A maker of mini cranes wants a vacuum glass lifting attachment for them. It will be sold to glaziers who set panes too heavy for people, often under an overhang where no rope can hang. One operator steers and grips by radio from beside the pane. The attachment works outdoors in rain, away from the mains. Between jobs it waits on its own stand with all its accessories, among them an adapter for the maker's second boom (22 mm eyes 224 mm apart, at two levels 355 mm apart).

The main boom takes two lugs 90 mm apart inside, on two 30 mm pins 150 mm apart. The crane gives one pair of oil lines, 220 bar and up to 8 l/min, and 12 V at 7.5 A.

The maker is a steel fabrication shop with one hydraulics fitter and 6,000 euros for special tooling. A set should cost at most 16,000 euros to build.

| Target | Value |
|---|---|
| Volume | 40 a year |
| Payload | 800 kg; 400 kg on panes down to 1.0 x 1.5 m |
| Pane gripped off centre | up to 100 mm |
| Grip after any one vacuum fault | twice the payload, pane level or upright (EN 13155) |
| Tilt, boom still | level to upright |
| Upright pane pushed forward, boom still | 200 mm |
| Sideways lean | 35° each way |
| Turn in the pane's own plane | endless |
| Speed of any turning movement | at most 10°/s |
| Continuous suction without mains | 1 hour |
| Parked, with accessories | within 1,300 x 1,700 mm, 1,500 mm high |
| Mass of the complete set | at most 500 kg |

## Design

**Holding the pane**

The payload weighs 7.85 kN. An upright pane hangs on friction alone, and for damp glass I count on 0.5. A 300 mm pad seals on a circle of 296 mm. At 72 kPa, where the alarm sounds, it pulls 72 kPa x 0.0688 m² = 4.95 kN. Eight pads then hold 19.8 kN along an upright pane, 2.5 times the payload.

Any one fault may empty a circuit, so I build two. Each has its own pump, reserve, valves and four pads. One circuit alone holds 2.5 times the payload on a level, centred pane but only 1.26 times on an upright one. A factor of two there would need seven pads per circuit, fourteen in all. They don't fit a frame that must also serve small panes, so for the shortfall reported below the pads must grow to 400 mm: four hold 4 x 72 kPa x 0.123 m² x 0.5 = 17.7 kN upright, 2.26 times the payload. The frame then covers 0.92 x 1.44 m. Two pads on one diagonal are only 348 mm apart, so the extensions must grow by over 52 mm. The stand's rests and sockets are in the larger pads' way, and the mould must follow too.

A fixed frame with eight pads would be 1.96 m long, too long for the small pane and for the stand. So four pads stay on a frame that covers 0.82 x 1.34 m. The other four sit on extensions of 50 mm square tube, which slide into the frame's 60 x 4 mm tubes and are held by 12 mm linch pins. In a diagonal an extension is 218 mm deep. The 2 mm of play lets its pad droop about 3 mm, which the pads' 8 mm of spring travel takes up.

The diagonals are worst loaded when one circuit fails, because two of them then carry everything. Each has two pads of 1.96 kN, 339 and 687 mm beyond the centre disc, which makes 2.0 kNm, or 2.3 with the pane 100 mm off centre along them. On a section of about 14.5 cm³ that is 160 N/mm², even without the braces, so S355 is enough at under half its yield.

**Four movements from one pair of oil lines**

Tilting at the wrist alone would bring the pane upright but couldn't push it forward. I therefore put a 620 mm arm between bracket and wrist, with its own luff joint of 70°. With the pane kept upright, luff runs from 15 to 70° while tilt runs back from 75 to 20°, and the pane moves 620 x (sin 94° - sin 39°) = 228 mm forward.

Luff is the hardest joint. Stretched out, with the pane 100 mm off centre, the load acts 1.21 m from the pin. That is 9.5 kNm for the pane and about 2.4 for the head and extensions, 11.9 in all. A 75 mm bore at 220 bar pushes 97 kN. On the shortest lever, 135 mm, and with 5% lost to the seals, it gives 12.4 kNm. A 63 mm bore would stop at 8.8. Tilt needs about 5.5 kNm. The same bore, pulling 76 kN on 111 mm, gives 8.0. Counterbalance valves on the barrels lock both joints.

For the sideways lean a cylinder on a crank would lose a quarter of its lever at 40°. A rack and pinion keeps its lever, so I buy a rotary actuator of 3.3 kNm and count on 3.1. The worst case is the level pane at full lean and off centre: 2.5 kNm for the pane and 0.3 for the parts below. The torque reaches the wrist through a 55 mm kingpin, a shrink disc and two 16 mm cross pins. Each of their four shear faces carries 3.1 kNm / (2 x 55 mm) = 28 kN, or 140 N/mm².

Endless turning rules out hoses and leads across the last joint. Pumps on the arm would need a vacuum swivel and slip rings. I put pumps, battery and radio receiver on the turning frame instead, and nothing crosses. A worm slewing drive turns it and locks itself, so it needs no brake. The motor's 90 Nm x 60, at about a third efficiency, gives 1.8 kNm. The off-centre pane needs 0.8. The drive's ball race sees some 1.9 kNm of tipping, which its supplier must confirm.

A selector valve sends the oil to one movement at a time. Its three 30 W coils take exactly the crane's 7.5 A. Regulators of 3 l/min set the pace, and a second pair of 0.8 l/min slows the lean.

**Steel, pins and the tooling money**

At 40 a year, cast arms and cradles would need patterns that eat the tooling budget. Arm, wrist, cradle and bracket are therefore laser-cut S355 plates, 6 to 20 mm thick, welded in fixtures. This asks for flat outlines, open corners for the welds, and bores and seats that are finished after welding. Bosses, hubs and pins are turned, and tubes are sawn. Apart from welding fixtures and drill jigs, the one special tool is a compression mould for the pads' rubber faces.

The cylinder pins are 30 mm, of 42CrMo4, with 97 kN / (2 x 628 mm²) = 77 N/mm² in shear where the short ones are weakened by their end screws' holes. Where the cheeks stand 19 mm from a cylinder's eye, a boss carries the pin to within 1 mm of it. All pivots run in greased bronze. The slewing drive and the actuator stand on bare milled seats with two dowels each, so that the bolts only clamp.

The pad discs are turned aluminium, because the extensions are fitted by hand. The two equipment boxes are folded sheet with sealed corners, glands and breathers. The 50 mm reserve tanks under the frame clear the glass by 6 mm with the pad springs shut.

**Hoses, assembly and the stand**

Every oil hose goes on by swivel nuts. The two lean hoses wear spiral guards where they pass the wrist. The motor's hoses have about 580 mm between ferrules, and I estimate that full lean needs 536, still to be tried on the first head.

The frame is built first: drive, tanks, boxes, then pads. The cradle is bolted to the drive. The wrist is laid into it with shims, and the kingpin is pushed through from the rear, which is why the rear boss is open right through. Arm, cylinders and bracket follow, then the selector valve. In service a pad face peels off by hand, and each lid has two screws and a tongue.

The stand is galvanised tube. The frame's spine lies in two flared saddles, with a rest under each diagonal. The extensions stand upright in sockets with their pads facing outward, three to the sides and one to the far end. Facing inward, the rubber would stay inside the side rails, but it would overhang the frame's pads by some 70 mm. Each extension would have to be drawn out and turned before the head could be lifted, and if one were forgotten, the head would lift the stand with it. Facing outward they are clear of the head. They are parked with their covers on, as the rubber stands outside the rails. The second boom's adapter stands on two pegs outside one rail.

**Against the brief**

- Volume: no piece waits for a die, but 40 a year isn't shown. The hours per set are still to be worked out, above all the one hydraulics fitter's.
- Payload: met on grip with all eight pads, and 400 kg with the frame's four; the stresses in arm, wrist, cradle and bracket must be worked out, then the welded structure is to be proof-loaded.
- Small pane: met when centred, 0.82 x 1.34 m over the pads, and 0.92 x 1.44 m over the larger ones. **Missed** off centre: the pads as drawn leave (1.5 - 1.34) / 2 = 0.08 m before one passes the edge, the larger ones only (1.5 - 1.44) / 2 = 0.03 m; will the buyer accept closer centring there?
- Off centre by 100 mm: met for torque at all four joints with the pads as drawn. Lean is tightest, 2.8 of 3.1 kNm at 40° and 2.6 at the 35° asked. Luff needs its 11.9 kNm only when stretched out, where the lever is at least 144 mm and gives 13.3. The slewing drive's tipping load awaits its supplier's word.
- Twice the payload after one fault: met on a level, centred pane (2.5), **missed upright** (1.26). With a centred pane it holds there only up to 500 kg, or on dry, clean glass with a friction of 0.8. **Missed** too on a level pane 100 mm off centre: with the extensions in the diagonals, the four pads left lie in one line, and the pane tips over the edge of their ribs at 19.8 x 0.12 / (7.85 x 0.22) = 1.4 times the payload. The larger pads raise this to 35.5 x 0.12 / (7.85 x 0.22) = 2.5.
- Level to upright: met, 145° from level with luff and tilt together.
- Forward push: **missed** with the boom still. The pane gains 228 mm but also rises by 620 x (cos 39° - cos 94°) = 525 mm, and luff and tilt must take turns. A level push needs the boom's help; will the buyer allow that, or pay for a 200 mm slide behind the bracket, with a fifth oil circuit and more than 7.5 A from the crane?
- Lean: met, 40° each way, if the motor's hoses prove long enough. Endless turn: met.
- Speed: met. The fastest point is tilt on its shortest lever, 14.5 mm/s / 111 mm = 7.5°/s.
- One hour of suction: 12 Ah / 6 A is 2 hours on paper; a lead battery gives less at that rate, so to be tested.
- Parked size: as drawn about 1,215 x 1,455 mm and 1,330 mm high, over pads, pins and adapter. The larger pads need more width; to be checked on the rearranged stand.
- Mass: I budget 375 kg, of which 280 is the head. The steelwork may add some 50 kg, which makes 425 of the 500 allowed. The larger pads and the adapter's joint come on top and must be added before this counts as met; to be weighed.
- Main boom and oil: met, with lugs 90 mm apart inside, pins 150 mm apart, and 3 of 8 l/min at 220 bar.
- 12 V: no reserve. The coils' 90 W / 12 V = 7.5 A leaves nothing for their tolerance, so they need a lower power or a current limit.
- One operator by radio: not shown. The crane's handset steers, but the grip has its own receiver, whose transmitter isn't in the model. One handset for both is to be agreed with the buyer.
- Second boom: **missed** so far. The adapter's eyes match the boom, but none of its other holes fit the head's bracket. That joint is still to be designed, with two 30 mm pins 150 mm apart to take the head's lugs, and the adapter's strength tested, before it gets a rating.
- Rain: glands, sealed corners and breathers are meant for it; to be tested.
- Tooling and build cost: not costed; prices must be summed against 6,000 and 16,000 euros before release. Plate weldments, bought drives and a single mould serve them.

No joint has an encoder, so the operator sets angles by eye.

The model that follows has neither the larger pads, with extensions and a stand to suit them, nor the adapter's joint, nor a slide for the push. Next:

1. Draw the bigger pads; check off-centre slip upright, clearances, mass, and the torque at lean and luff.
2. Rearrange the stand for the bigger pads and check its parked size.
3. Draw and test the adapter's joint.
4. Get the buyer's answers on the push, the small pane and the handset.

Steps 1, 2 and 4 and all else still open above hold up the release, step 3 only the adapter's.

design.py (build123d, millimetres) builds the pieces and their assembly, and ends with product, the parts list, where each made piece names the folder of its shop programs. Its other words: bodies: what moves as one, the first standing still; joins: how the copies of a body hold; joints: a tree, each at 0 in the pose drawn; stops: copies that meet at the end of a range; loops: pins that close a linkage; couples: gears, screws, belts and cables; springs: their two ends; cables: drawn only; order: each copy with the way it comes from, and how far; show: about six seconds of the product at work; part_of: the larger machine; yearly: how many are made in a year; spec: the ratings, loads, sizes and flows of such a product; drives: what moves each axis; tools: tool points with their payload; unit: two parts of one bought reducer or screw. Part 1 of 4:

FILE: design.py
import functools
import math

from build123d import *


# ---- Stand: x across, y along, the rotation axis over the origin
STAND_W, STAND_L = 990, 1360
TUBE, TUBE_WALL = 60, 4  # square hollow section EN 10219, 60 x 60 x 4
RAIL_WALL = 3
FOOT, FOOT_T, FOOT_Y = 90, 10, 470
RAIL_X, END_Y, RAIL_TOP = (STAND_W - TUBE) / 2, (STAND_L - TUBE) / 2, FOOT_T + TUBE
SOCKET_L, SOCKET_Y, RIGHT_SOCKET_Y, SPARE_SOCKET_Y = 84, 497, -470, -145
FAR_SOCKET_Y = 645  # the fourth extension stands beyond the adapter and gives the blue circuit its fourth pad
LOCK_HOLE, LOCK_AT, VENT = 13, 35, 10
LOCK_PIN_D, LOCK_PIN_L, LOCK_HEAD_D, LOCK_HEAD_L = 12, 80, 18, 16  # a linch pin for 60 mm square tube
BAIL_WIRE, BAIL_HALF, BAIL_OUT, BAIL_REACH = 4, 12, 60, 72  # at work the bail shuts over a diagonal and its vacuum tube, between brace and clevis
GUSSET, GUSSET_T = 110, 5
GUIDE_W, GUIDE_H, GUIDE_T, GUIDE_Y = 46, 48, 8, 170
SADDLE_L, SADDLE_H, SADDLE_T, SADDLE_GAP = 120, 46, 6, 62
SADDLE_FOLD = 70  # the walls lean out to lead the spine in
STRINGER, REST_AT, REST_HORN, REST_FLARE = 40, 385, 32, 30  # a rest under each diagonal keeps the parked head from rocking or sliding
OUTRIGGER_L = 95
PEG_D, PEG_WALL, PEG_L, PEG_DRAIN = 48.3, 3.2, 100, 20
WELD_VENT = 6  # in tubes that are welded shut

# ---- Boom adapter, parked beside the head
YOKE_X, YOKE_Y = 555, 400
YOKE_POST_Y, YOKE_POST_L, YOKE_POST_WALL = 170, 500, 5
YOKE_T, YOKE_H, YOKE_FOOT, YOKE_DEEP = 8, 715, 20, 45
YOKE_HALF = YOKE_POST_Y - TUBE / 2 - YOKE_T
COLLAR_T, COLLAR_LUG, COLLAR_HOLE, COLLAR_Z = 12, (-108, 112), 22, (368, 723)

# ---- Pad frame
FRAME_TOP = 220
FRAME_MID, FRAME_LOW = FRAME_TOP - TUBE / 2, FRAME_TOP - TUBE
SPINE_L, SPINE_LOCK, DIAGONAL_LOCK = 1272, 600, 527
SPREAD = 26.5  # of the diagonals from the spine
DIAGONAL_FROM, DIAGONAL_TO, PAD_AT, TEE_AT = 130, 610, 579, 410
BRACE, BRACE_WALL, BRACE_AT = 40, 3, 490
BRACE_L = (BRACE_AT * math.sin(math.radians(SPREAD)) - TUBE / 2) / math.cos(math.radians(SPREAD)) - TUBE / 2
DISC_D, DISC_T, DISC_NOTCH = 480, 12, 12
DISC_TOP = FRAME_TOP + DISC_T
SEAT, DOWEL_D, DOWEL_L, DOWEL_IN = 1.5, 12, 24, 10  # each drive stands on a bare seat, milled after welding, with two dowels
FIXING_D, DISC_FIXINGS = 8, [(-112, 0), (112, 0)]  # these holes fix a weldment to the mill's table, and later drain it
TIE_W, TIE_L, TIE_T, TIE_WINDOW = 270, 400, 8, 196
CLIP_D, CLIP_LINING, CLIP_LEGS, CLIP_REACH = 18, 2.3, 1.8, 17  # P-clips under the tie plate
CLIPS = [((0, -120), 0), ((0, 120), 0), ((60, 205), -90), ((-60, 205), -90), ((-112, -205), 90)]  # the loop's place, and the way to its screw
SPINE_TIE_AT, TIE_RISE = 417, 7.5
HANGER_L, HANGER_H, HANGER_T, HANGER_BOLTS = 170, 105, 8, [(y, z) for y in (-60, 60) for z in (20, 70)]
TAB_W, TAB_H, TAB_T, TAB_PORT, TAB_AT = 44, 36, 8, 19, 560
GAUGE_X, GAUGE_Y, GAUGE_Z, GAUGE_BLOCK = 70, -290, 162, (58, 36, 22)
GUARD_T, GUARD_H, GUARD_X, GUARD_Y = 3, 82, 409, -335
GUARD_SLOTS, GUARD_SLOT = [((298, 54), 25), ((300, 30), -25)], (44, 10)  # middle and lean; length and width
SHIELD_T, SHIELD_Z = 5, 192
EXTENSION, EXTENSION_L, DROOP = 50, 570, (5, 5, 11, 5)
EXTENSION_VENT, EXTENSION_VENT_AT = 8, 410
WORKING_LOCKS = (135, 185)  # at work an extension goes into a diagonal or the spine, and its lock pin passes here
G14, G14_PITCH, G14_CORE = 13.16, 1.337, 11.8  # ISO 228 G1/4

# ---- Suction pad: origin on the carrier's bolt, z toward the tube's far side
PAD_D = 300
CARRIER_L, CARRIER_W, CARRIER_T, CARRIER_DROP = 184, 96, 6, 40
CLEVIS_GAP, CLEVIS_R, WASHER_T = 77, 34, 2.5
CLEVIS_PLAY = 1  # the fork slips over the thickest tube, and its screws draw it shut
PAD_BOSS_D, PAD_BOSS_SPIGOT, PAD_BOSS_L = 30, 20, (CLEVIS_GAP - CLEVIS_PLAY - TUBE) / 2  # the frame's pads hang outside the bore, which stays free for an extension
SPACER_D, SPACER_L = 24, (CLEVIS_GAP - CLEVIS_PLAY - EXTENSION) / 2
STUDS = [(x, y) for x in (-68, 68) for y in (-30, 30)]
STUD_D, STUD_L, STUD_FOOT, STUD_BORE, STUD_WASHER_T, PAD_GIVE = 14, 30, 18, 8.4, 2, 8  # the stud's foot is the carrier's stop
SPRING_D, SPRING_WIRE, SPRING_FREE, SPRING_COILS = 23, 2, 32, 3
SPRING_L = STUD_L - CARRIER_T
PAD_TOP = -CARRIER_DROP - STUD_L
PAD_DISC_D, PAD_DISC_T, PAD_HUB_D, PAD_RIM_T = 264, 22, 200, 10
PAD_PORT, SCREEN_HOLE = 62, 22  # the elbow stands beside the carrier
SEAL_SKIN, SEAL_STRETCH, SEAL_HOOK, HOOK_W, HOOKS = 2.5, 0.5, 8, 28, 8  # the seal is stretched over the disc's rim and hooks behind it
SEAL_RIBS, RIB_W, RIB_H, RIB_GROOVES, GROOVE_DEEP = (39, 79, 117), 5, 12, 6, 4  # the ribs bear the glass; grooves across them let the whole face be pumped
PLEATS = 36

# ---- Equipment boxes
BOX_W, BOX_L, BOX_H, BOX_T, BOX_Z = 235, 242, 106, 2, 105
BOX_X, PUMP_BOX_Y, BATTERY_BOX_Y, PUMP_HANGER_Y = 322.5, 159, 16, 125
LID_T, LID_SKIRT, LID_SCREW, GASKET_T, GASKET_W, GASKET_GAP = 1.5, 28, (85, 94), 4, 12, 2.7
LID_PLAY, LID_TOP, TONGUE_W = 0.4, BOX_H + GASKET_GAP + LID_T, 40
HANGER_Z = FRAME_TOP - HANGER_H
PUMPS, PUMP_FEET = [(30, -6), (86, -6)], [(x, y) for x in (-16, 16) for y in (-40, 40)]
MANIFOLD_L, MANIFOLD_W, MANIFOLD_H, MANIFOLD_AXIS, ROW = 130, 50, 30, 13, 12  # the reserve's gallery lies at +ROW, the pads' at -ROW
MANIFOLDS, MANIFOLD_FEET = [(-24, -12), (-78, -12)], [(0, -20), (0, 30)]
TANK_TAP, PUMP_SWITCH_AT, ALARM_SWITCH_AT = (ROW, 43), (ROW, 10), (-ROW, -14)
RELEASE_Y, RELEASE_H, RELEASE_COIL, RELEASE_BORE, RELEASE_FEET = -48, 22, 26, 6, [(0, -10), (0, 10)]
FILTERS, FILTER_Z = (-40, -86), 66
PANEL, PANEL_Z, PANEL_HOLE = (92, 55, 18), 66, 22.3  # green lamp, red lamp, main switch; IEC 60947-5-1 panel hole
TERMINAL_AT, TERMINAL_FEET, WAY_PITCH = (-12, -101), (-57, 57), 5
WAYS = ("vent 2", "low 2", "ground 2", "switch 2", "armed", "suck", "control", "vent 1", "low 1", "ground 1", "switch 1",
        "alarm", "backed", "red", "green", "plus 1", "pump 1", "plus 2", "pump 2", "switched", "fused")  # the two ground ways are bridged
GLAND_D, GLAND_Z = 16, 42
BATTERY, BATTERY_AT = (151, 98, 95), (12, 60)  # 12 V 12 Ah block
CLAMP_L, CLAMP_W, CLAMP_T, CLAMP_BOLT, TRAY_T = 190, 20, 5, 85, 8
BOARD_L, BOARD_W, BOARD_T, BOARD_AT, STANDOFF_H = 160, 100, 1.6, (20, -54), 10
BOARD_PLUGS = {"battery": (40, 34), "charger": (58, 34), "power": (-6, 34), "signal": (-50, 34), "radio": (-58, -36)}
BOARD_HOLES = [(x, y) for x in (-75, 0, 75) for y in (-45, 45)]
RECEIVER, RECEIVER_AT, RECEIVER_FEET = (172, 110, 84), (304, -264), [(x, y) for x in (-65, 65) for y in (-38, 38)]
CHARGER, CHARGER_AT, CHARGER_FEET = (130, 44, 54), (352, -164), [(-35, 0), (35, 0)]
TANK_D, TANK_L, TANK_X, TANK_FOOT, TANK_FOOT_T, TANK_PORT = 50, 300, 88, 170, 5, 100  # slim enough to clear the pane with the pads' springs shut
SOUNDER_AT = (-268, -262)

# ---- Rotation: worm slewing drive between cradle and frame
SLEW_H, SLEW_R, RACE_R, RACE_Z, BALL_D, BALLS = 91, 125, 59, 45, 16, 20
WHEEL_PILOT, HOUSING_PILOT, PILOT_PLAY, RING_R = 196, 242, 0.1, 80
WORM_Y, WORM_Z, WORM_D, WORM_RATIO = -118, 51, 44, 60
WORM_FROM, WORM_TO, WORM_BEARING = -122, 135, 82
WORM_BEARING_W, WORM_SHOULDER_D = 16, 44  # the worm's two bearings lie between the cap's spigot and a shoulder at the motor's end
WORM_SHOULDER = WORM_BEARING + WORM_BEARING_W
RING_BOLTS, RING_DOWELS = ([(s * RING_R * math.cos(math.radians(a)), s * RING_R * math.sin(math.radians(a))) for s in (1, -1) for a in angles] for angles in ((-50, -25, 0, 25, 50), (66,)))
CRADLE_BOLTS = [(s * x, y) for s in (-1, 1) for x, y in ((98, -15), (98, 18), (98, 51), (40, 100))]
CRADLE_DOWELS = [(-72, 77), (72, 77)]
FLOOR_FIXINGS, REAR_FIXINGS = [(x, y) for x in (-120, 120) for y in (85, 420)], [(-105, 460), (105, 460)]
SAE_A_PILOT, SAE_A_BOLTS = 82.55, 106.4  # SAE J744 A two-bolt flange

# ---- Cradle, swivel and wrist
FLOOR_Z = DISC_TOP + SLEW_H
PLATE_T, END_T = 12, 15
FLOOR_TOP = FLOOR_Z + PLATE_T
CRADLE_HALF, CRADLE_FRONT, CRADLE_REAR, CRADLE_SIDE_TOP, CRADLE_BACK_TOP = 148, -51, 455, 388, 560
SWIVEL_Z, SWIVEL = 462, 40
BOSS_D, FRONT_BOSS_L, REAR_BOSS_L, REAR_BOSS_Y, BOSS_CAP_T, BOSS_CAP_IN = 90, 29, 58, 395, 3, 4.5
KING_FRONT, KING_REAR, CROSS_PIN_D, CROSS_PINS = 40, 55, 16, (36, 68)  # the pins' places along the rear hub
CROSS_PIN_BITE = 0.1  # ISO 8740: the ridges beside the grooves as driven in, drawn all round
FRONT_BUSH, REAR_BUSH = (48, 22, 66), (63, 50, 80)  # outside, length, flange
FLANGE_T, FLOAT, PLAY, PRESS = 3.5, 0.5, 0.06, {36: 0.065, 48: 0.07, 63: 0.08}
CLOSE_IN = 0.85  # share of the interference by which a bush's bore shrinks as it is pressed in
FRONT_GREASE, REAR_GREASE = 7, 22  # nipples, from each boss's front face
GREASE_GROOVE_W, GREASE_GROOVE_DEEP = 4, 1  # one along each side of the front bush's bore leads the grease through it from the capped pocket
FRONT_HUB, REAR_HUB = (70, 68), (80, 88)  # outside, length
SHIM, SHIM_PLAY = 2, 0.1  # a pack at each end of the wrist, picked at assembly from 0.5 to 4 mm
FRONT_HUB_Y = CRADLE_FRONT + END_T + FLANGE_T + SHIM + SHIM_PLAY
REAR_HUB_Y = REAR_BOSS_Y - FLANGE_T - SHIM - SHIM_PLAY - REAR_HUB[1]
KING_FROM, DECK_Y, DECK_Z = -57, (40, 230), 486
ACTUATOR_DEEP, PINION_R, RACK_D, RACK_Z, BARREL_X = 100, 55, 60, 60, 255
RACK_HALF, RACK_TRAVEL = 185, math.radians(SWIVEL) * PINION_R + 0.2  # the rack's end caps are the swivel's stops
ACTUATOR_BOLTS = [(x, z) for x in (-54, 54) for z in (-68, 104)]
ACTUATOR_DOWELS, ACTUATOR_Y = [(-54, -38), (54, 70)], CRADLE_REAR - SEAT
ACTUATOR_SEAT_HALF, ACTUATOR_SEAT_LOW, ACTUATOR_SEAT_R = 76, 366, 25
PINION_JOURNAL, SHRINK_BORE, SHRINK_D, SHRINK_L, SHRINK_FIT = 80, 75, 138, 32, 0.08
HOLD_Z, HOLD_PORT, PILOT_AT, PILOT_APART, PILOT_OUT = -47, 120, 90, 16, 26
CHEEK_X = 62  # inside of the wrist's and the bracket's cheeks
WRIST_FRONT, WRIST_REAR, WRIST_LOW = -12, 320, 412
WRIST_DRAIN, WRIST_DRAIN_IN = 10, 20  # rain leaves the wrist at either end of its floor
HOSE_PEG_D, HOSE_PEG_L, HOSE_PEG_AT = 28, 66, (146, 508)
RELIEF_AT = (-100, 150)

# ---- Arm: u runs from the tilt pin to the luff pin, v toward the tilt cylinder
TILT_PIN, ROD_PIN = (245, 558), (45, 565)
ARM_L, ARM_LEAN, ARM_HALF, ARM_T, WEB_T = 620, 24, 54, 10, 6
ARM_FRONT, ARM_BACK = 62, -35
BASE_EAR, ROD_EAR = (603, 145), (43, -72)
WEB_W = 2 * (ARM_HALF - ARM_T)
FRONT_WEB, BACK_WEB, CAP_L, CAP_OUT = (30, 648), (100, 600), 128, 36
PIN_D, BUSH_D, BUSH_L, BUSH_FLANGE, PIVOT_D = 30, 36, 36, 50, 60
PIVOT_L = 2 * (CHEEK_X - FLANGE_T - FLOAT)
END_WASHER_D, END_WASHER_T, PIN_SHORT, LEAD_IN = 48, 5, 0.4, 0.8
EYE_W, EYE_BOSS_D = 86, 56
EYE_BOSS_L = CHEEK_X - EYE_W / 2 - 1
SELECTOR_U, SELECTOR_V, SELECTOR = 343, 55, (170, 70, 56)
SELECTOR_SCREWS = [(-65, -23), (65, -23)]
TILT, LUFF = (-15, 75), (0, 70)

# ---- Head bracket
LUFF_BASE = (560, 965)
BACK_Y, BACK_HALF, BACK_Z = 600, 130, (1005, 1240)
BACK_BOLTS = [*((x, z) for x in (-108, 108) for z in (1030, 1115, 1205)), (-27, 1210), (27, 1210)]
MOUNT_T, MOUNT_HALF, MOUNT_Z, SOCKET_AT = 20, 150, (985, 1330), (85, 1290)
LUG_X, LUG_DEEP, LUG_PINS = 45, 60, (1085, 1235)  # two 30 mm boom pins

# ---- Cylinders, 75/35 at 220 bar: 97 kN out, 76 kN in. The ends of their strokes are the stops of tilt and luff.
BORE, ROD_D, BARREL_D, STOP_TUBE_D, OVERRUN = 75, 35, 85, 50, 0.2
SQUEEZE = 0.8  # of the rod and piston seals
BARREL_END, GLAND_L, PISTON_L, BASE_L = 402, 36, 34, 42
SHORTER = (0, 90)  # tilt and luff barrel; the short one lets the cradle swing past at full swivel
OIL_PORTS, PORT_LEAN, PORT_R, PIPE_R = (60, 356), 25, 60, 100
OIL_WAYS, OIL_WAY_D, NOSE_D, NOSE_L, ROD_PROUD = (45, 369), 5, 67, 7, 2  # each port is drilled aslant to beyond the piston seal's travel, where piston and gland are relieved
EYE_BUSH_D, EYE_BUSH_L, EYE_D = 34, 40, 56
BASE_NIPPLES, ROD_NIPPLES = (135, -120), (100, -100)  # degrees from the cylinder's axis, tilt and luff
VALVE_S, VALVE_N, VALVE_W, VALVE_PORTS = (140, 285), (60, 110), 50, [(165, 97), (262, 73)]
PIPE_D, PIPE_WALL, PIPE_BEND, PIPE_RUN, PIPE_SEAT = 10, 1.5, 20, 84, 10
HOSE_D, FERRULE_END, FERRULE_GRIP, ELBOW_RISE = 14, 55, 28, 32
ADAPTER_H, REGULATOR_H, CONE_D, CONE_L = 7, 16, 14, 10  # 24 degree cone ISO 8434-1, size 8L, M14 x 1.5
SUPPLY_LOOPS = [(142, (-146, 532, 1097), (-206, 563, 937), 196, 85), (113, (-120, 560, 1088), (-140, 545, 968), 165, 60)]  # straight, two corners, straight, bend radius

HOIST, DRAW, UNPIN, BAIL_OPEN = 900, 100, 86, 60  # the crane's lift off the stand; an extension's out of its socket; its pin's way out, with the bail swung open
UP = (Align.CENTER, Align.CENTER, Align.MIN)
CUT = Mode.SUBTRACT


# ---------------------------------------------------------------- features

def belt(*corners):
    """The face inside a line drawn anticlockwise round corners (x, y, radius); a negative radius is a hollow."""
    corners = [(Vector(*c[:2]), c[2] if len(c) > 2 else 0) for c in corners]
    runs = []
    for (a, ra), (b, rb) in zip(corners, corners[1:] + corners[:1]):
        out = (b - a).normalized().rotate(Axis.Z, -90 + math.degrees(math.asin((ra - rb) / (b - a).length)))
        runs.append((a + out * ra, b + out * rb))
    edges = []
    for (p, q), (onward, _), (_, r) in zip(runs, runs[1:] + runs[:1], corners[1:] + corners[:1]):
        edges += [Edge.make_line(p, q)] + ([Edge.make_tangent_arc(q, q - p, onward)] if r else [])
    return Face(Wire(edges))


def upright(half, z, r):
    return belt((r - half, z[0] + r, r), (half - r, z[0] + r, r), (half - r, z[1] - r, r), (r - half, z[1] - r, r))


def rod(d, start, end, mode=Mode.ADD):
    """A round bar, or with CUT a hole, between two points."""
    start, end = Vector(start), Vector(end)
    with Locations(Plane(start, z_dir=end - start)):
        Cylinder(d / 2, (end - start).length, align=UP, mode=mode)


def block(x, y, z, mode=Mode.ADD):
    """A block between the limits x, y and z."""
    with Locations((sum(x) / 2, sum(y) / 2, sum(z) / 2)):
        Box(x[1] - x[0], y[1] - y[0], z[1] - z[0], mode=mode)


def hexagon(flats, start, end, mode=Mode.ADD):
    start, end = Vector(start), Vector(end)
    with BuildSketch(Plane(start, z_dir=end - start)) as section:
        RegularPolygon(flats / 2, 6, major_radius=False)
    extrude(section.sketch, amount=(end - start).length, dir=(end - start).normalized(), mode=mode)


def spin(profile, plane=Plane.XY, mode=Mode.ADD):
    """Revolves (radius, height) corners about the plane's normal."""
    half = Face(Wire.make_polygon([plane.from_local_coords((r, 0, z)) for r, z in profile]))
    revolve(half, Axis(plane.origin, plane.z_dir), mode=mode)


def plate(outline, thickness):
    extrude(outline, amount=thickness, dir=(0, 0, 1))


def holes(d, places):
    for x, y in places:
        rod(d, (x, y, -1), (x, y, 30), CUT)


def pin_bores(places):
    """Reamed H7 after welding, with a lead-in on the side that the pin comes from."""
    for x, y in places:
        spin([(0, 0), (PIN_D / 2 + LEAD_IN, 0), (PIN_D / 2, LEAD_IN), (PIN_D / 2, 30), (0, 30)], Plane((x, y, 0)), CUT)


def blind_hole(mouth, size, core, thread, deep):
    """A tapped hole that runs along the mouth's z and ends in the drill's point."""
    spin([(0, 0), (size / 2, 0), (size / 2, thread), (core / 2, thread), (core / 2, deep - 0.3 * core), (0, deep)], Plane(mouth), CUT)


def square_tube(size, wall, length):
    with BuildSketch() as section:
        RectangleRounded(size, size, 2 * wall)
        RectangleRounded(size - 2 * wall, size - 2 * wall, wall, mode=CUT)
    extrude(section.sketch, amount=length)


def sleeve(outside, bore, length, lead=1):
    """Corners of a turned sleeve with a lead-in at both mouths."""
    r, b = outside / 2, bore / 2
    return [(b + lead, 0), (r - 1, 0), (r, 1), (r, length - 1), (r - 1, length), (b + lead, length), (b, length - lead), (b, lead)]


def flange(start, end, height, t, r, wider=0, angle=90):
    """Folds a wall up from the floor's edge; start to end, anticlockwise, is the line where the bend begins."""
    start, end = Vector(*start), Vector(*end)
    run = (end - start).normalized()
    side = Plane((start + end) / 2, x_dir=run, z_dir=(0, 0, 1))
    half = (end - start).length / 2
    revolve(side * Face(Wire.make_polygon([(-half, 0, 0), (half, 0, 0), (half, 0, t), (-half, 0, t)])), Axis(start + Vector(0, 0, r + t), -run), angle)
    with Locations(side.location * Pos(0, 0, r + t) * Rot(90 - angle, 0, 0) * Pos(0, 0, -r - t)):
        block((-half, half), (-r - t, -r), (r + t, height))
        if wider:
            block((-half - wider, half + wider), (-r - t, -r), (r + 2 * t, height))


def at(origin, z=(0, 0, 1), x=None):
    return Plane(origin, x_dir=x, z_dir=z).location


def lengthwise(x):
    """For a plate drawn in (y, z), from x to the right."""
    return at((x, 0, 0), (1, 0, 0), (0, 1, 0))


def crosswise(y):
    """For a plate drawn in (x, z), from y toward the viewer."""
    return at((0, y, 0), (0, -1, 0), (1, 0, 0))


def point(place, *p):
    return tuple((place * Pos(*p)).position)


def way(place, *d):
    return tuple(Vector(point(place, *(d or (0, 0, 1)))) - place.position)


def spread(places, feet):
    return [(a + x, b + y) for a, b in places for x, y in feet]


def diagonal_edge(y):
    """x of a diagonal's outer side."""
    return abs(y) * math.tan(math.radians(SPREAD)) + TUBE / 2 / math.cos(math.radians(SPREAD))


X, Y, Z = Vector(1, 0, 0), Vector(0, 1, 0), Vector(0, 0, 1)
LEAN = math.radians(ARM_LEAN)
ARM = at((0, *TILT_PIN), X, (0, math.sin(LEAN), math.cos(LEAN)))
LUFF_PIN, TILT_BASE, LUFF_ROD = (point(ARM, *p, 0)[1:] for p in ((ARM_L, 0), BASE_EAR, ROD_EAR))


def stroke_ends(base, eye, pivot, angles):
    """A cylinder's closed and open length, pin to pin, for its eye to swing through the angles."""
    base, eye, pivot = (Vector(*p) for p in (base, eye, pivot))
    short, long = sorted((pivot + (eye - pivot).rotate(Axis.Z, -a) - base).length for a in angles)
    return short - OVERRUN, long + OVERRUN


STROKES = [stroke_ends(TILT_BASE, ROD_PIN, TILT_PIN, TILT), stroke_ends(LUFF_BASE, LUFF_ROD, LUFF_PIN, LUFF)]


# ---------------------------------------------------------------- stand

def make_side_rail():
    with BuildPart() as rail:
        square_tube(TUBE, RAIL_WALL, STAND_L)
    return rail.part


END_RAIL_L, STRINGER_L = STAND_W - 2 * TUBE, STAND_L - 2 * TUBE


def drained_tube(size, length):
    with BuildPart() as rail:
        square_tube(size, RAIL_WALL, length)
        for z in (LOCK_AT, length - LOCK_AT):  # drains for the zinc bath
            rod(VENT, (0, -size / 2, z), (0, 0, z), CUT)
    return rail.part


def make_end_rail():
    return drained_tube(TUBE, END_RAIL_L)


def make_stringer():
    return drained_tube(STRINGER, STRINGER_L)


def make_rest():
    foot, wall, knee, top = FOOT_T + (TUBE + STRINGER) / 2, SADDLE_GAP / 2, FRAME_LOW + 10, FRAME_LOW + REST_HORN
    tip = wall + (top - knee) * math.tan(math.radians(REST_FLARE))
    with BuildPart() as rest:  # square to its diagonal; the four horns stand toward the spine, so that they hold the head both across and along the stand
        plate(belt((-STRINGER / 2, foot), (STRINGER / 2, foot), (tip + 7, FRAME_LOW - 10), (tip + 7, top), (tip, top), (wall, knee), (wall, FRAME_LOW), (-15, FRAME_LOW)), PLATE_T)
    return rest.part


def make_foot():
    with BuildPart() as foot:
        with BuildSketch():
            RectangleRounded(FOOT, FOOT, 10)
        extrude(amount=FOOT_T)
    return foot.part


def make_corner_gusset():
    with BuildPart() as gusset:
        plate(belt((12, 0), (GUSSET, 0), (GUSSET, 10), (10, GUSSET), (0, GUSSET), (0, 12)), GUSSET_T)
    return gusset.part


def make_socket():
    with BuildPart() as socket:
        square_tube(TUBE, TUBE_WALL, SOCKET_L)
        rod(LOCK_HOLE, (0, -TUBE, LOCK_AT), (0, TUBE, LOCK_AT), CUT)
    return socket.part


def make_guide():
    with BuildPart() as guide:
        plate(belt((-GUIDE_W / 2, 0), (GUIDE_W / 2, 0), (GUIDE_W / 2 - 8, GUIDE_H - 8, 8), (-GUIDE_W / 2, 12)), GUIDE_T)
    return guide.part


def sides(x0, x1, y):
    """The edges of a floor, anticlockwise from the near one."""
    corners = [(x0, -y), (x1, -y), (x1, y), (x0, y)]
    return list(zip(corners, corners[1:] + corners[:1]))


SADDLE_HALF = SADDLE_GAP / 2 - SADDLE_T
SADDLE_FOLDS = sides(-SADDLE_HALF, SADDLE_HALF, SADDLE_L / 2)[1::2]


def make_saddle():
    with BuildPart() as saddle:
        Box(2 * SADDLE_HALF, SADDLE_L, SADDLE_T, align=UP)
        for fold in SADDLE_FOLDS:
            flange(*fold, SADDLE_H, SADDLE_T, SADDLE_T, angle=SADDLE_FOLD)
    return saddle.part


def make_outrigger():
    with BuildPart() as outrigger:
        square_tube(TUBE, RAIL_WALL, OUTRIGGER_L)
    return outrigger.part


def make_peg():
    with BuildPart() as peg:
        with BuildSketch():
            Circle(PEG_D / 2)
            Circle(PEG_D / 2 - PEG_WALL, mode=CUT)
        extrude(amount=PEG_L)
        rod(VENT, (0, -PEG_D, PEG_DRAIN), (0, PEG_D, PEG_DRAIN), CUT)
    return peg.part


# ---------------------------------------------------------------- boom adapter

def make_yoke_post():
    with BuildPart() as post:
        square_tube(TUBE, YOKE_POST_WALL, YOKE_POST_L)
    return post.part


def make_yoke_side():
    with BuildPart() as side:
        plate(belt((-TUBE / 2, YOKE_FOOT), (YOKE_DEEP, YOKE_FOOT), (YOKE_DEEP, YOKE_FOOT + YOKE_H), (-55, YOKE_FOOT + YOKE_H), (-55, 520), (-TUBE / 2, 480)), YOKE_T)
        holes(26, [(-28, 668)])
        holes(36, [(16, 668), (16, 552)])
    return side.part


def make_yoke_back():
    with BuildPart() as back:
        with BuildSketch():
            with Locations((0, YOKE_FOOT + YOKE_H / 2)):
                Rectangle(2 * (YOKE_HALF + YOKE_T), YOKE_H)
            with Locations((0, 240)):
                RectangleRounded(216, 200, 12, mode=CUT)
            with Locations((0, 556)):
                SlotOverall(135, 112, rotation=90, mode=CUT)
            with Locations((0, 104)), GridLocations(45, 1, 5, 1):
                Circle(6.5, mode=CUT)
        extrude(amount=YOKE_T)
    return back.part


def make_yoke_collar():
    x, y = COLLAR_LUG
    half = [(YOKE_DEEP, YOKE_HALF), (-55, YOKE_HALF), (x, y, 24), (-50, 60, -30), (-10, 28, -20)]
    with BuildPart() as collar:
        plate(belt(*half, *((c[0], -c[1], *c[2:]) for c in reversed(half))), COLLAR_T)
        holes(COLLAR_HOLE, [(x, y), (x, -y)])
    return collar.part


def make_yoke_bar():
    with BuildPart() as bar:
        square_tube(BRACE, BRACE_WALL, 2 * YOKE_HALF)
        rod(WELD_VENT, (0, -BRACE / 2, YOKE_HALF), (0, 0, YOKE_HALF), CUT)
    return bar.part


# ---------------------------------------------------------------- pad frame

def make_spine():
    with BuildPart() as spine:
        square_tube(TUBE, TUBE_WALL, SPINE_L)
        for z in (SPINE_L / 2 - SPINE_LOCK, SPINE_L / 2 + SPINE_LOCK):
            rod(LOCK_HOLE, (-TUBE, 0, z), (TUBE, 0, z), CUT)
    return spine.part


DIAGONAL_HOLES = [(LOCK_HOLE, DIAGONAL_LOCK), (PAD_BOSS_SPIGOT + 0.2, PAD_AT)]


def make_diagonal():
    with BuildPart() as diagonal:
        square_tube(TUBE, TUBE_WALL, DIAGONAL_TO - DIAGONAL_FROM)
        for d, place in DIAGONAL_HOLES:
            rod(d, (-TUBE, 0, place - DIAGONAL_FROM), (TUBE, 0, place - DIAGONAL_FROM), CUT)
        rod(6, (0, 0, TEE_AT - DIAGONAL_FROM), (TUBE, 0, TEE_AT - DIAGONAL_FROM), CUT)  # M6 for the hose tee
    return diagonal.part


PAD_BOSS_OUTSIDE = [(PAD_BOSS_SPIGOT / 2 - 0.5, -TUBE_WALL), (PAD_BOSS_SPIGOT / 2, 0.5 - TUBE_WALL), (PAD_BOSS_SPIGOT / 2, 0), (PAD_BOSS_D / 2, 0), (PAD_BOSS_D / 2, PAD_BOSS_L)]


def make_pad_boss():
    with BuildPart() as boss:  # tapped M12; its spigot ends flush with the tube's bore
        spin([(6, -TUBE_WALL), *PAD_BOSS_OUTSIDE, (6, PAD_BOSS_L)])
    return boss.part


def make_brace():
    with BuildPart() as brace:
        square_tube(BRACE, BRACE_WALL, BRACE_L + BRACE)
        split(bisect_by=Plane((0, 0, BRACE_L), z_dir=(-math.sin(math.radians(SPREAD)), 0, math.cos(math.radians(SPREAD)))), keep=Keep.BOTTOM)
        rod(WELD_VENT, (-BRACE, 0, BRACE_L / 2), (0, 0, BRACE_L / 2), CUT)
    return brace.part


def make_centre_disc():
    with BuildPart() as disc:
        with BuildSketch():
            Circle(DISC_D / 2)
            with PolarLocations(DISC_D / 2, 8):
                Rectangle(2 * DISC_NOTCH, DISC_NOTCH, mode=CUT)
        extrude(amount=DISC_T)
        rod(WHEEL_PILOT + PILOT_PLAY, (0, 0, DISC_T - SEAT), (0, 0, DISC_T), CUT)
        holes(13.5, RING_BOLTS)
        holes(DOWEL_D, RING_DOWELS)
        holes(FIXING_D, DISC_FIXINGS)
    return disc.part


TANK_SCREWS = [(x, y) for x in (-TANK_X, TANK_X) for y in (-TANK_FOOT, TANK_FOOT)]
CLIP_SCREWS = [point(Pos(*loop) * Rot(0, 0, turn), CLIP_REACH, 0, 0)[:2] for loop, turn in CLIPS]


def make_tie_plate():
    with BuildPart() as tie:
        with BuildSketch():
            RectangleRounded(TIE_W, TIE_L, 25)
            Circle(TIE_WINDOW / 2, mode=CUT)
        extrude(amount=TIE_T)
        holes(6, TANK_SCREWS)  # M6
        holes(5, CLIP_SCREWS)  # M5
    return tie.part


def make_box_hanger():
    with BuildPart() as hanger:
        plate(belt((10 - HANGER_L / 2, 10, 10), (HANGER_L / 2 - 10, 10, 10), (HANGER_L / 2, HANGER_H), (-HANGER_L / 2, HANGER_H)), HANGER_T)
        holes(8, HANGER_BOLTS)  # M8
        top = BOX_Z + LID_TOP + 0.1 - HANGER_Z  # the slot takes either lid's tongue
        block((-TONGUE_W / 2 - 2, PUMP_BOX_Y - PUMP_HANGER_Y + TONGUE_W / 2 + 2), (top - HANGER_T, top), (0, HANGER_T), CUT)
    return hanger.part


def make_coupling_tab():
    with BuildPart() as tab:
        plate(belt((-TAB_W / 2, 0), (TAB_W / 2, 0), (0, TAB_PORT, TAB_H - TAB_PORT)), TAB_T)
        holes(G14, [(0, TAB_PORT)])
    return tab.part


def make_gauge_block():
    long, wide, high = GAUGE_BLOCK
    with BuildPart() as gauge_block:
        block((TUBE / 2 - GAUGE_X, TUBE / 2 - GAUGE_X + long), (-wide / 2, wide / 2), (0, high))
        holes(G14, [(0, 0)])
    return gauge_block.part


GUARD_SCREWS = spread([RECEIVER_AT], RECEIVER_FEET) + spread([CHARGER_AT], CHARGER_FEET)
GUARD_CORNER = (GUARD_X - 2 * GUARD_T, GUARD_Y + 2 * GUARD_T)
GUARD_FOLDS = [((215, GUARD_CORNER[1]), GUARD_CORNER), (GUARD_CORNER, (GUARD_CORNER[0], -205))]


def make_receiver_guard():
    ((inner, y), _), (_, (x, far)) = GUARD_FOLDS
    with BuildPart() as guard:  # the floor steps back beside each fold's free end
        plate(belt((145, y + 8), (inner, y + 8), (inner, y), (x, y), (x, far), (x - 4, far), (x - 4, -138), (inner + 30, -138), (145, -240)), GUARD_T)
        for fold in GUARD_FOLDS:
            flange(*fold, GUARD_H, GUARD_T, GUARD_T)
        holes(5.5, GUARD_SCREWS)
        with BuildSketch(Plane.XZ.offset(-GUARD_Y)):
            for middle, lean in GUARD_SLOTS:
                with Locations(middle):
                    SlotOverall(*GUARD_SLOT, rotation=lean)
        extrude(amount=-GUARD_T, mode=CUT)
    return guard.part


SOUNDER_SCREWS = [(SOUNDER_AT[0], SOUNDER_AT[1] + y) for y in (-30, 30)]


def make_sounder_shield():
    with BuildPart() as shield:
        plate(belt((-304, -217, 5), (-304, -315, 5), (-diagonal_edge(320), -320), (-diagonal_edge(255), -255), (-232, -217, 5)), SHIELD_T)
        holes(5, SOUNDER_SCREWS)  # M5
    return shield.part


def make_switch_shield():
    with BuildPart() as shield:
        plate(belt((-diagonal_edge(305), 305), (-diagonal_edge(345), 345), (-298, 388, 8), (-339, 388, 8), (-339, 338, 8), (-290, 305)), SHIELD_T)
    return shield.part


EXTENSION_BOLT = EXTENSION_L - LOCK_AT
EXTENSION_HOLES = (LOCK_AT, *WORKING_LOCKS, EXTENSION_BOLT)
EXTENSION_CROSS_HOLES = [(LOCK_HOLE, LOCK_AT), (EXTENSION_VENT, EXTENSION_VENT_AT)]  # it can be pinned in its socket any way round


def make_extension():
    with BuildPart() as extension:
        square_tube(EXTENSION, TUBE_WALL, EXTENSION_L)
        for z in EXTENSION_HOLES:
            rod(LOCK_HOLE, (0, -TUBE, z), (0, TUBE, z), CUT)
        for d, z in EXTENSION_CROSS_HOLES:
            rod(d, (-TUBE, 0, z), (TUBE, 0, z), CUT)
    return extension.part


# ---------------------------------------------------------------- suction pads

def make_carrier_plate():
    with BuildPart() as carrier:
        with BuildSketch():
            RectangleRounded(CARRIER_L, CARRIER_W, 16)
        extrude(amount=CARRIER_T)
        holes(STUD_D + 0.4, STUDS)
    return carrier.part


def make_clevis_plate():
    with BuildPart() as clevis:
        plate(belt((-40, -CARRIER_DROP), (40, -CARRIER_DROP), (0, 0, CLEVIS_R)), CARRIER_T)
        holes(LOCK_HOLE, [(0, 0)])
    return clevis.part


SPACER_PROFILE = sleeve(SPACER_D, LOCK_HOLE, SPACER_L, 0.5)


def make_clevis_spacer():
    with BuildPart() as spacer:
        spin(SPACER_PROFILE)
    return spacer.part


STUD_OUTSIDE = [(STUD_FOOT / 2, 0), (STUD_FOOT / 2, SPRING_L - PAD_GIVE), (STUD_D / 2, SPRING_L - PAD_GIVE), (STUD_D / 2, STUD_L - 0.5), (STUD_D / 2 - 0.5, STUD_L)]


def make_pad_stud():
    with BuildPart() as stud:  # an M8 screw clamps its broad foot to the disc, so that the screw isn't bent
        spin([(STUD_BORE / 2, 0), *STUD_OUTSIDE, (STUD_BORE / 2, STUD_L)])
    return stud.part


STUD_TAP, STUD_DRILL = 15, 19.5
PAD_DISC_OUTSIDE = [(PAD_DISC_D / 2 - 1, 0), (PAD_DISC_D / 2, 1), (PAD_DISC_D / 2, PAD_RIM_T), (PAD_HUB_D / 2 + 6, PAD_RIM_T), (PAD_HUB_D / 2, PAD_DISC_T)]


def make_pad_disc():
    with BuildPart() as disc:
        spin([(0, 0), *PAD_DISC_OUTSIDE, (0, PAD_DISC_T)])
        holes(G14, [(0, PAD_PORT)])
        for x, y in STUDS:
            blind_hole(at((x, y, PAD_DISC_T), -Z), 8, 6.8, STUD_TAP, STUD_DRILL)
    return disc.part


RIM_R = PAD_DISC_D / 2
SEAL_BACK = [(0, 0), (RIM_R - SEAL_STRETCH, 0), (RIM_R - SEAL_STRETCH, PAD_RIM_T + SEAL_SKIN), (RIM_R + 4, PAD_RIM_T + SEAL_SKIN), (RIM_R + 6, -5), (PAD_D / 2, -19)]
SEAL_FACE = [(PAD_D / 2 - 2, -21), (RIM_R - 1, -8), (RIM_R - 4, -SEAL_SKIN),
             *((r + side * (RIB_W / 2 + draft), z) for r in SEAL_RIBS[::-1] for side, draft, z in ((1, 1, -SEAL_SKIN), (1, 0, -RIB_H), (-1, 0, -RIB_H), (-1, 1, -SEAL_SKIN))), (0, -SEAL_SKIN)]


def make_pad_seal():
    with BuildPart() as seal:
        spin(SEAL_BACK + SEAL_FACE)
        with PolarLocations(RIM_R, HOOKS):
            block((-SEAL_HOOK, 1), (-HOOK_W / 2, HOOK_W / 2), (PAD_RIM_T - SEAL_STRETCH, PAD_RIM_T + SEAL_SKIN))
        with PolarLocations(0, RIB_GROOVES):
            block((SEAL_RIBS[0] - 2 * RIB_W, SEAL_RIBS[-1] + RIB_W), (-GROOVE_DEEP, GROOVE_DEEP), (-RIB_H, GROOVE_DEEP - RIB_H), CUT)
        rod(SCREEN_HOLE, (0, PAD_PORT, -SEAL_SKIN), (0, PAD_PORT, 0), CUT)
    return seal.part


def make_pad_spring():
    with BuildPart() as spring:
        with BuildSketch():
            Circle(SPRING_D / 2)
            Circle(SPRING_D / 2 - SPRING_WIRE, mode=CUT)
        extrude(amount=SPRING_L)
    return spring.part


# ---------------------------------------------------------------- boxes

BOX_FOLDS = sides(2 * BOX_T - BOX_W / 2, BOX_W / 2 - 2 * BOX_T, BOX_L / 2 - 2 * BOX_T)


def box_shell():
    # The four corners are welded after folding and then sealed, so that a box is tight any way up; drawn as folded
    Box(BOX_W - 4 * BOX_T, BOX_L - 4 * BOX_T, BOX_T, align=UP)
    for fold in BOX_FOLDS:
        flange(*fold, BOX_H, BOX_T, BOX_T, BOX_T - 0.3)
    rod(6.4, (LID_SCREW[0], -BOX_L, LID_SCREW[1]), (LID_SCREW[0], BOX_L, LID_SCREW[1]), CUT)  # clinch nuts M5


BOX_CORNER = (BOX_W / 2 - 2 * BOX_T, BOX_L / 2 - 2 * BOX_T)


def make_corner_seal():
    with BuildPart() as shell:
        box_shell()
    with BuildPart() as bead:  # fills a corner's seam and the relief at its foot
        with Locations((0, 0, 2 * BOX_T)):
            Cylinder(2 * BOX_T - 0.2, BOX_H - 2 * BOX_T, align=UP)
            Sphere(2 * BOX_T - 0.2)
        add(Pos(-BOX_CORNER[0], -BOX_CORNER[1], 0) * shell.part, mode=CUT)
    return bead.part


def on_inner_wall(y, z):
    return at((-BOX_W / 2, y, z), -X)


def on_end_wall(side, x, z):
    return at((x, side * BOX_L / 2, z), Y * side, X)


def wall_holes(d, places):
    for place in places:
        rod(d, place.position, point(place, 0, 0, -BOX_T), CUT)


def box_bolts(shift):
    return [(shift + y, HANGER_Z - BOX_Z + z) for y, z in HANGER_BOLTS]


PUMP_SCREWS = spread(PUMPS, PUMP_FEET) + spread([TERMINAL_AT], [(x, 0) for x in TERMINAL_FEET])
MANIFOLD_SCREWS = spread(MANIFOLDS, MANIFOLD_FEET)
CLAMP_HOLES = [(-CLAMP_BOLT, 0), (CLAMP_BOLT, 0)]
CLAMP_BOLTS = spread([BATTERY_AT], CLAMP_HOLES)
STANDOFFS = spread([BOARD_AT], BOARD_HOLES)


# Glands of the pump box: power loom, signal loom, the two reserves' tubes, the sounder's lead. Of the battery box: the two looms, receiver, charger.
PUMP_GLANDS = [on_inner_wall(-97, 48), on_inner_wall(-97, 18), *(on_end_wall(1, x + ROW, GLAND_Z) for x, _ in MANIFOLDS), on_end_wall(1, -97, 34)]
BATTERY_GLANDS = [on_end_wall(1, -95, 60), on_end_wall(1, -95, 30), on_end_wall(-1, -97, 66), on_end_wall(-1, -67, 66)]
PUMP_BREATHER, BATTERY_BREATHER = on_end_wall(-1, -40, 66), on_inner_wall(-97, 36)
FILTER_SEATS, PANEL_SEATS = [on_end_wall(1, x, FILTER_Z) for x in FILTERS], [on_end_wall(-1, x, PANEL_Z) for x in PANEL]


def make_pump_box():
    with BuildPart() as box:
        box_shell()
        holes(4.5, PUMP_SCREWS)
        holes(5.5, MANIFOLD_SCREWS)
        wall_holes(9, [on_inner_wall(y, z) for y, z in box_bolts(PUMP_BOX_Y - PUMP_HANGER_Y)])
        wall_holes(GLAND_D + 0.3, [*PUMP_GLANDS, PUMP_BREATHER])
        wall_holes(13.5, FILTER_SEATS)
        wall_holes(PANEL_HOLE, PANEL_SEATS)
    return box.part


def make_battery_box():
    with BuildPart() as box:
        box_shell()
        holes(4.2, STANDOFFS)
        wall_holes(9, [on_inner_wall(y, z) for y, z in box_bolts(0)])
        wall_holes(GLAND_D + 0.3, [*BATTERY_GLANDS, BATTERY_BREATHER])
    return box.part


LID_DROP = LID_TOP - LID_SCREW[1]
LID_X, LID_Y = (LID_PLAY - BOX_W / 2, BOX_W / 2 + LID_PLAY - LID_T), BOX_L / 2 + LID_PLAY - LID_T
LID_FOLDS = sides(*LID_X, LID_Y)[:3]


def make_lid():
    with BuildPart() as lid:  # drawn upside down; on the side under the centre disc a tongue in the hanger holds it down
        block(LID_X, (-LID_Y, LID_Y), (0, LID_T))
        block((LID_X[0] - HANGER_T, LID_X[0]), (-TONGUE_W / 2, TONGUE_W / 2), (0, LID_T))
        for fold in LID_FOLDS:
            flange(*fold, LID_SKIRT, LID_T, LID_T)
        rod(5.5, (LID_SCREW[0], -BOX_L, LID_DROP), (LID_SCREW[0], BOX_L, LID_DROP), CUT)
    return lid.part


def make_lid_gasket():
    with BuildPart() as gasket:
        with BuildSketch():
            RectangleRounded(BOX_W - 1, BOX_L - 1, 3)
            RectangleRounded(BOX_W - 2 * GASKET_W, BOX_L - 2 * GASKET_W, 3, mode=CUT)
        extrude(amount=GASKET_T)
    return gasket.part


def make_battery_tray():
    with BuildPart() as tray:  # welded to the box's floor
        with BuildSketch():
            RectangleRounded(CLAMP_L, BATTERY[1] + 12, 5)
            RectangleRounded(BATTERY[0] + 0.6, BATTERY[1] + 0.6, 3, mode=CUT)
        extrude(amount=TRAY_T)
        holes(6, CLAMP_HOLES)  # M6
    return tray.part


def make_battery_clamp():
    with BuildPart() as clamp:
        with BuildSketch():
            SlotOverall(CLAMP_L, CLAMP_W)
        extrude(amount=CLAMP_T)
        holes(6.6, CLAMP_HOLES)
    return clamp.part


PORT_TAP, PORT_DRILL, FOOT_TAP, FOOT_DRILL, GALLERY = 11, 17, 10, 14, 122
MANIFOLD_PORTS = [TANK_TAP, PUMP_SWITCH_AT, ALARM_SWITCH_AT]
RELEASE_SCREWS = spread([(0, RELEASE_Y)], RELEASE_FEET)


def make_manifold():
    end = MANIFOLD_L / 2
    with BuildPart() as manifold:  # the release valve bridges its two galleries
        block((-MANIFOLD_W / 2, MANIFOLD_W / 2), (-end, end), (0, MANIFOLD_H))
        for x in (-ROW, ROW):
            blind_hole(at((x, end, MANIFOLD_AXIS), -Y), G14, G14_CORE, PORT_TAP, GALLERY)
            rod(RELEASE_BORE, (x, RELEASE_Y, MANIFOLD_AXIS), (x, RELEASE_Y, MANIFOLD_H), CUT)
        for x, y in MANIFOLD_PORTS:
            blind_hole(at((x, y, MANIFOLD_H), -Z), G14, G14_CORE, PORT_TAP, PORT_DRILL)
        for x, y in RELEASE_SCREWS:
            blind_hole(at((x, y, MANIFOLD_H), -Z), 4, 3.3, FOOT_TAP, FOOT_DRILL)
        for x, y in MANIFOLD_FEET:
            blind_hole(Pos(x, y, 0), 5, 4.2, FOOT_TAP, FOOT_DRILL)
    return manifold.part


def make_control_board():
    with BuildPart() as board:
        with BuildSketch():
            Rectangle(BOARD_L, BOARD_W)
        extrude(amount=BOARD_T)
        holes(3.2, BOARD_HOLES)
    return board.part


# ---------------------------------------------------------------- cradle

RELIEF_FEET = [(-17, -17), (-17, -3)]
RELIEF_SCREWS = spread([RELIEF_AT], RELIEF_FEET)
CRADLE_TAIL = CRADLE_REAR + 13


def make_cradle_floor():
    x = CRADLE_HALF + 7
    with BuildPart() as floor:
        plate(belt((8 - x, CRADLE_FRONT + 1, 8), (x - 8, CRADLE_FRONT + 1, 8), (x - 8, CRADLE_TAIL - 1, 8), (8 - x, CRADLE_TAIL - 1, 8)), PLATE_T)
        rod(HOUSING_PILOT + PILOT_PLAY, (0, 0, 0), (0, 0, SEAT), CUT)
        holes(13.5, CRADLE_BOLTS)
        holes(DOWEL_D, CRADLE_DOWELS)
        holes(FIXING_D, FLOOR_FIXINGS)
        holes(6, RELIEF_SCREWS)  # M6
    return floor.part


def make_cradle_side():
    front = CRADLE_FRONT + END_T
    with BuildPart() as side:
        plate(belt((front, FLOOR_TOP), (CRADLE_TAIL, FLOOR_TOP), (CRADLE_TAIL, CRADLE_BACK_TOP), (410, CRADLE_BACK_TOP - 20, 20), (335, CRADLE_SIDE_TOP + 50, -50), (front, CRADLE_SIDE_TOP)), PLATE_T)
    return side.part


def make_cradle_front():
    with BuildPart() as front:
        plate(belt((-CRADLE_HALF, FLOOR_TOP), (CRADLE_HALF, FLOOR_TOP), (CRADLE_HALF, CRADLE_SIDE_TOP + 4), (0, SWIVEL_Z + 12, 68), (-CRADLE_HALF, CRADLE_SIDE_TOP + 4)), END_T)
        holes(BOSS_D + 0.4, [(0, SWIVEL_Z)])
    return front.part


ACTUATOR_SCREWS, ACTUATOR_PINS = (spread([(0, SWIVEL_Z)], places) for places in (ACTUATOR_BOLTS, ACTUATOR_DOWELS))
ACTUATOR_SEAT_TOP = 640  # the cutter's way in, above the plate


def make_cradle_rear():
    x = CRADLE_HALF - PLATE_T
    with BuildPart() as rear:
        plate(belt((-x, FLOOR_TOP), (x, FLOOR_TOP), (x, CRADLE_BACK_TOP - 6), (60, 566, 18), (-60, 566, 18), (-x, CRADLE_BACK_TOP - 6)), END_T)
        extrude(upright(ACTUATOR_SEAT_HALF, (ACTUATOR_SEAT_LOW, ACTUATOR_SEAT_TOP), ACTUATOR_SEAT_R), amount=SEAT, dir=Z, mode=CUT)
        holes(BOSS_D + 0.4, [(0, SWIVEL_Z)])
        holes(12, ACTUATOR_SCREWS)  # M12
        holes(DOWEL_D, ACTUATOR_PINS)
        holes(FIXING_D, REAR_FIXINGS)
    return rear.part


NIPPLE_TAP = 9
FRONT_GREASE_WAY, REAR_GREASE_WAY = ((BOSS_D - bush[0]) / 2 + 4 for bush in (FRONT_BUSH, REAR_BUSH))
FRONT_BOSS_PROFILE, REAR_BOSS_PROFILE = sleeve(BOSS_D, FRONT_BUSH[0], FRONT_BOSS_L), sleeve(BOSS_D, REAR_BUSH[0], REAR_BOSS_L)
BOSS_CAP_R = (FRONT_BUSH[0] + PRESS[FRONT_BUSH[0]]) / 2
BOSS_CAP_OUTSIDE = [(BOSS_D / 2 - 3, -BOSS_CAP_T), (BOSS_D / 2 - 1, -1), (BOSS_D / 2 - 1, 0), (BOSS_CAP_R, 0), (BOSS_CAP_R, BOSS_CAP_IN - 0.5), (BOSS_CAP_R - 0.5, BOSS_CAP_IN)]


def make_boss_cap():
    with BuildPart() as cap:  # pressed into the front boss, which is bored right through from outside
        spin([(0, -BOSS_CAP_T), *BOSS_CAP_OUTSIDE, (0, BOSS_CAP_IN)])
    return cap.part


def make_front_boss():
    with BuildPart() as boss:
        spin(FRONT_BOSS_PROFILE)
        blind_hole(at((BOSS_D / 2, 0, FRONT_GREASE), -X), 6, 5, NIPPLE_TAP, FRONT_GREASE_WAY)  # into the pocket ahead of the bush
    return boss.part

def make_rear_boss():
    with BuildPart() as boss:
        spin(REAR_BOSS_PROFILE)
        blind_hole(at((BOSS_D / 2, 0, REAR_GREASE), -X), 6, 5, NIPPLE_TAP, REAR_GREASE_WAY)
    return boss.part


def bush_profile(bore, outside, length, collar):
    """A flanged bush: the flange's back lies on z = 0, the shank points to +z and is pressed in, which closes the bore to size."""
    b, r = round(bore + CLOSE_IN * PRESS[outside], 2) / 2, (outside + PRESS[outside]) / 2
    return [(b + 0.5, -FLANGE_T), (collar / 2, -FLANGE_T), (collar / 2, 0), (r, 0), (r, length - 1.5), (r - 0.5, length), (b + 0.5, length), (b, length - 0.5), (b, 0.5 - FLANGE_T)]


FRONT_BUSH_PROFILE, REAR_BUSH_PROFILE = bush_profile(KING_FRONT, *FRONT_BUSH), bush_profile(KING_REAR, *REAR_BUSH)
PIVOT_BUSH_PROFILE = bush_profile(PIN_D, BUSH_D, BUSH_L, BUSH_FLANGE)


def make_front_bush():
    with BuildPart() as bush:
        spin(FRONT_BUSH_PROFILE)
        with BuildSketch(Plane.XY.offset(-FLANGE_T)):
            Rectangle(KING_FRONT + 2 * GREASE_GROOVE_DEEP, GREASE_GROOVE_W)
        extrude(amount=FLANGE_T + FRONT_BUSH[1], mode=CUT)
    return bush.part


def make_rear_bush():
    with BuildPart() as bush:
        spin(REAR_BUSH_PROFILE)
        rod(5, (0, 0, REAR_GREASE), (REAR_BUSH[0], 0, REAR_GREASE), CUT)  # goes under the boss's nipple
    return bush.part


# ---------------------------------------------------------------- wrist

def make_wrist_cheek():
    with BuildPart() as cheek:
        plate(belt((WRIST_FRONT + 6, WRIST_LOW + 10, 10), (WRIST_REAR - 8, WRIST_LOW + 10, 10), (*TILT_PIN, 48), (146, 665, -90), (*ROD_PIN, 50)), PLATE_T)
        pin_bores([TILT_PIN, ROD_PIN])
        holes(13, [HOSE_PEG_AT])
    return cheek.part


def bulkhead(hub, rise):
    low = WRIST_LOW + 2
    plate(belt((-CHEEK_X, low), (CHEEK_X, low), (CHEEK_X, SWIVEL_Z + 25), (0, SWIVEL_Z + rise - 50, 50), (-CHEEK_X, SWIVEL_Z + 25)), PLATE_T)
    holes(hub + 0.4, [(0, SWIVEL_Z)])


def make_front_bulkhead():
    with BuildPart() as wall:
        bulkhead(FRONT_HUB[0], 58)
    return wall.part


def make_rear_bulkhead():
    x, low, r = CHEEK_X, WRIST_LOW + 2, REAR_HUB[0] / 2 + 0.2
    with BuildPart() as wall:  # a saddle under the hub, open above for the arm's ears
        plate(belt((-x, low), (x, low), (x, SWIVEL_Z + 20), (-x, SWIVEL_Z + 20)), END_T)
        holes(2 * r, [(0, SWIVEL_Z)])
    return wall.part


WRIST_FLOOR = (WRIST_FRONT + 2 + PLATE_T, WRIST_REAR - 2 - END_T)


def make_wrist_floor():
    length = WRIST_FLOOR[1] - WRIST_FLOOR[0]
    with BuildPart() as floor:
        with BuildSketch():
            Rectangle(2 * CHEEK_X, length)
        extrude(amount=WEB_T)
        holes(WRIST_DRAIN, [(0, s * (length / 2 - WRIST_DRAIN_IN)) for s in (-1, 1)])
    return floor.part


def make_wrist_deck():
    with BuildPart() as deck:
        with BuildSketch():
            Rectangle(2 * CHEEK_X, DECK_Y[1] - DECK_Y[0])
        extrude(amount=WEB_T)
    return deck.part


FRONT_HUB_PROFILE, REAR_HUB_PROFILE = sleeve(FRONT_HUB[0], KING_FRONT, FRONT_HUB[1]), sleeve(REAR_HUB[0], KING_REAR, REAR_HUB[1])


def make_front_hub():
    with BuildPart() as hub:
        spin(FRONT_HUB_PROFILE)
    return hub.part


def make_rear_hub():
    with BuildPart() as hub:  # bored in line with the front hub after welding
        spin(REAR_HUB_PROFILE)
        for z in CROSS_PINS:
            rod(CROSS_PIN_D, (0, -REAR_HUB[0], z), (0, REAR_HUB[0], z), CUT)
    return hub.part


PIN_TAP, PIN_DRILL = 19, 25.5
KING_L = ACTUATOR_Y + ACTUATOR_DEEP + 1 + SHRINK_L - KING_FROM
KING_STEP, KING_HOLES = REAR_HUB_Y - 2 - KING_FROM, [REAR_HUB_Y + z - KING_FROM for z in CROSS_PINS]
KING_PROFILE = [(0, 0), (KING_FRONT / 2 - 1.5, 0), ((KING_FRONT - PLAY) / 2, 1.5), ((KING_FRONT - PLAY) / 2, KING_STEP), (KING_REAR / 2 - 2, KING_STEP), ((KING_REAR - PLAY) / 2, KING_STEP + 2),
                ((KING_REAR - PLAY) / 2, KING_L - 2), (KING_REAR / 2 - 2, KING_L), (0, KING_L)]


def make_kingpin():
    with BuildPart() as kingpin:  # of quenched and tempered bar; no play at either end: two pins reamed through the rear hub, and a shrink disc on the actuator's pinion
        spin(KING_PROFILE)
        for z in KING_HOLES:
            rod(CROSS_PIN_D, (0, -KING_REAR, z), (0, KING_REAR, z), CUT)
    return kingpin.part


HOSE_PEG_TAP, HOSE_PEG_DRILL = 22, 30


def make_hose_peg():
    r = HOSE_PEG_D / 2
    with BuildPart() as peg:  # keeps the hoses off the rod eye; bolted from inside the cheek
        spin([(0, 0), (r - 1, 0), (r, 1), (r, HOSE_PEG_L - 2), (r - 2, HOSE_PEG_L), (0, HOSE_PEG_L)])
        blind_hole(Pos(0, 0, 0), 12, 10.2, HOSE_PEG_TAP, HOSE_PEG_DRILL)
    return peg.part


EYE_BOSS_PROFILE = sleeve(EYE_BOSS_D, PIN_D, EYE_BOSS_L)


def make_eye_boss():
    with BuildPart() as boss:  # bored in line with its cheek: it bears the pin close to the cylinder's eye
        spin(EYE_BOSS_PROFILE)
    return boss.part
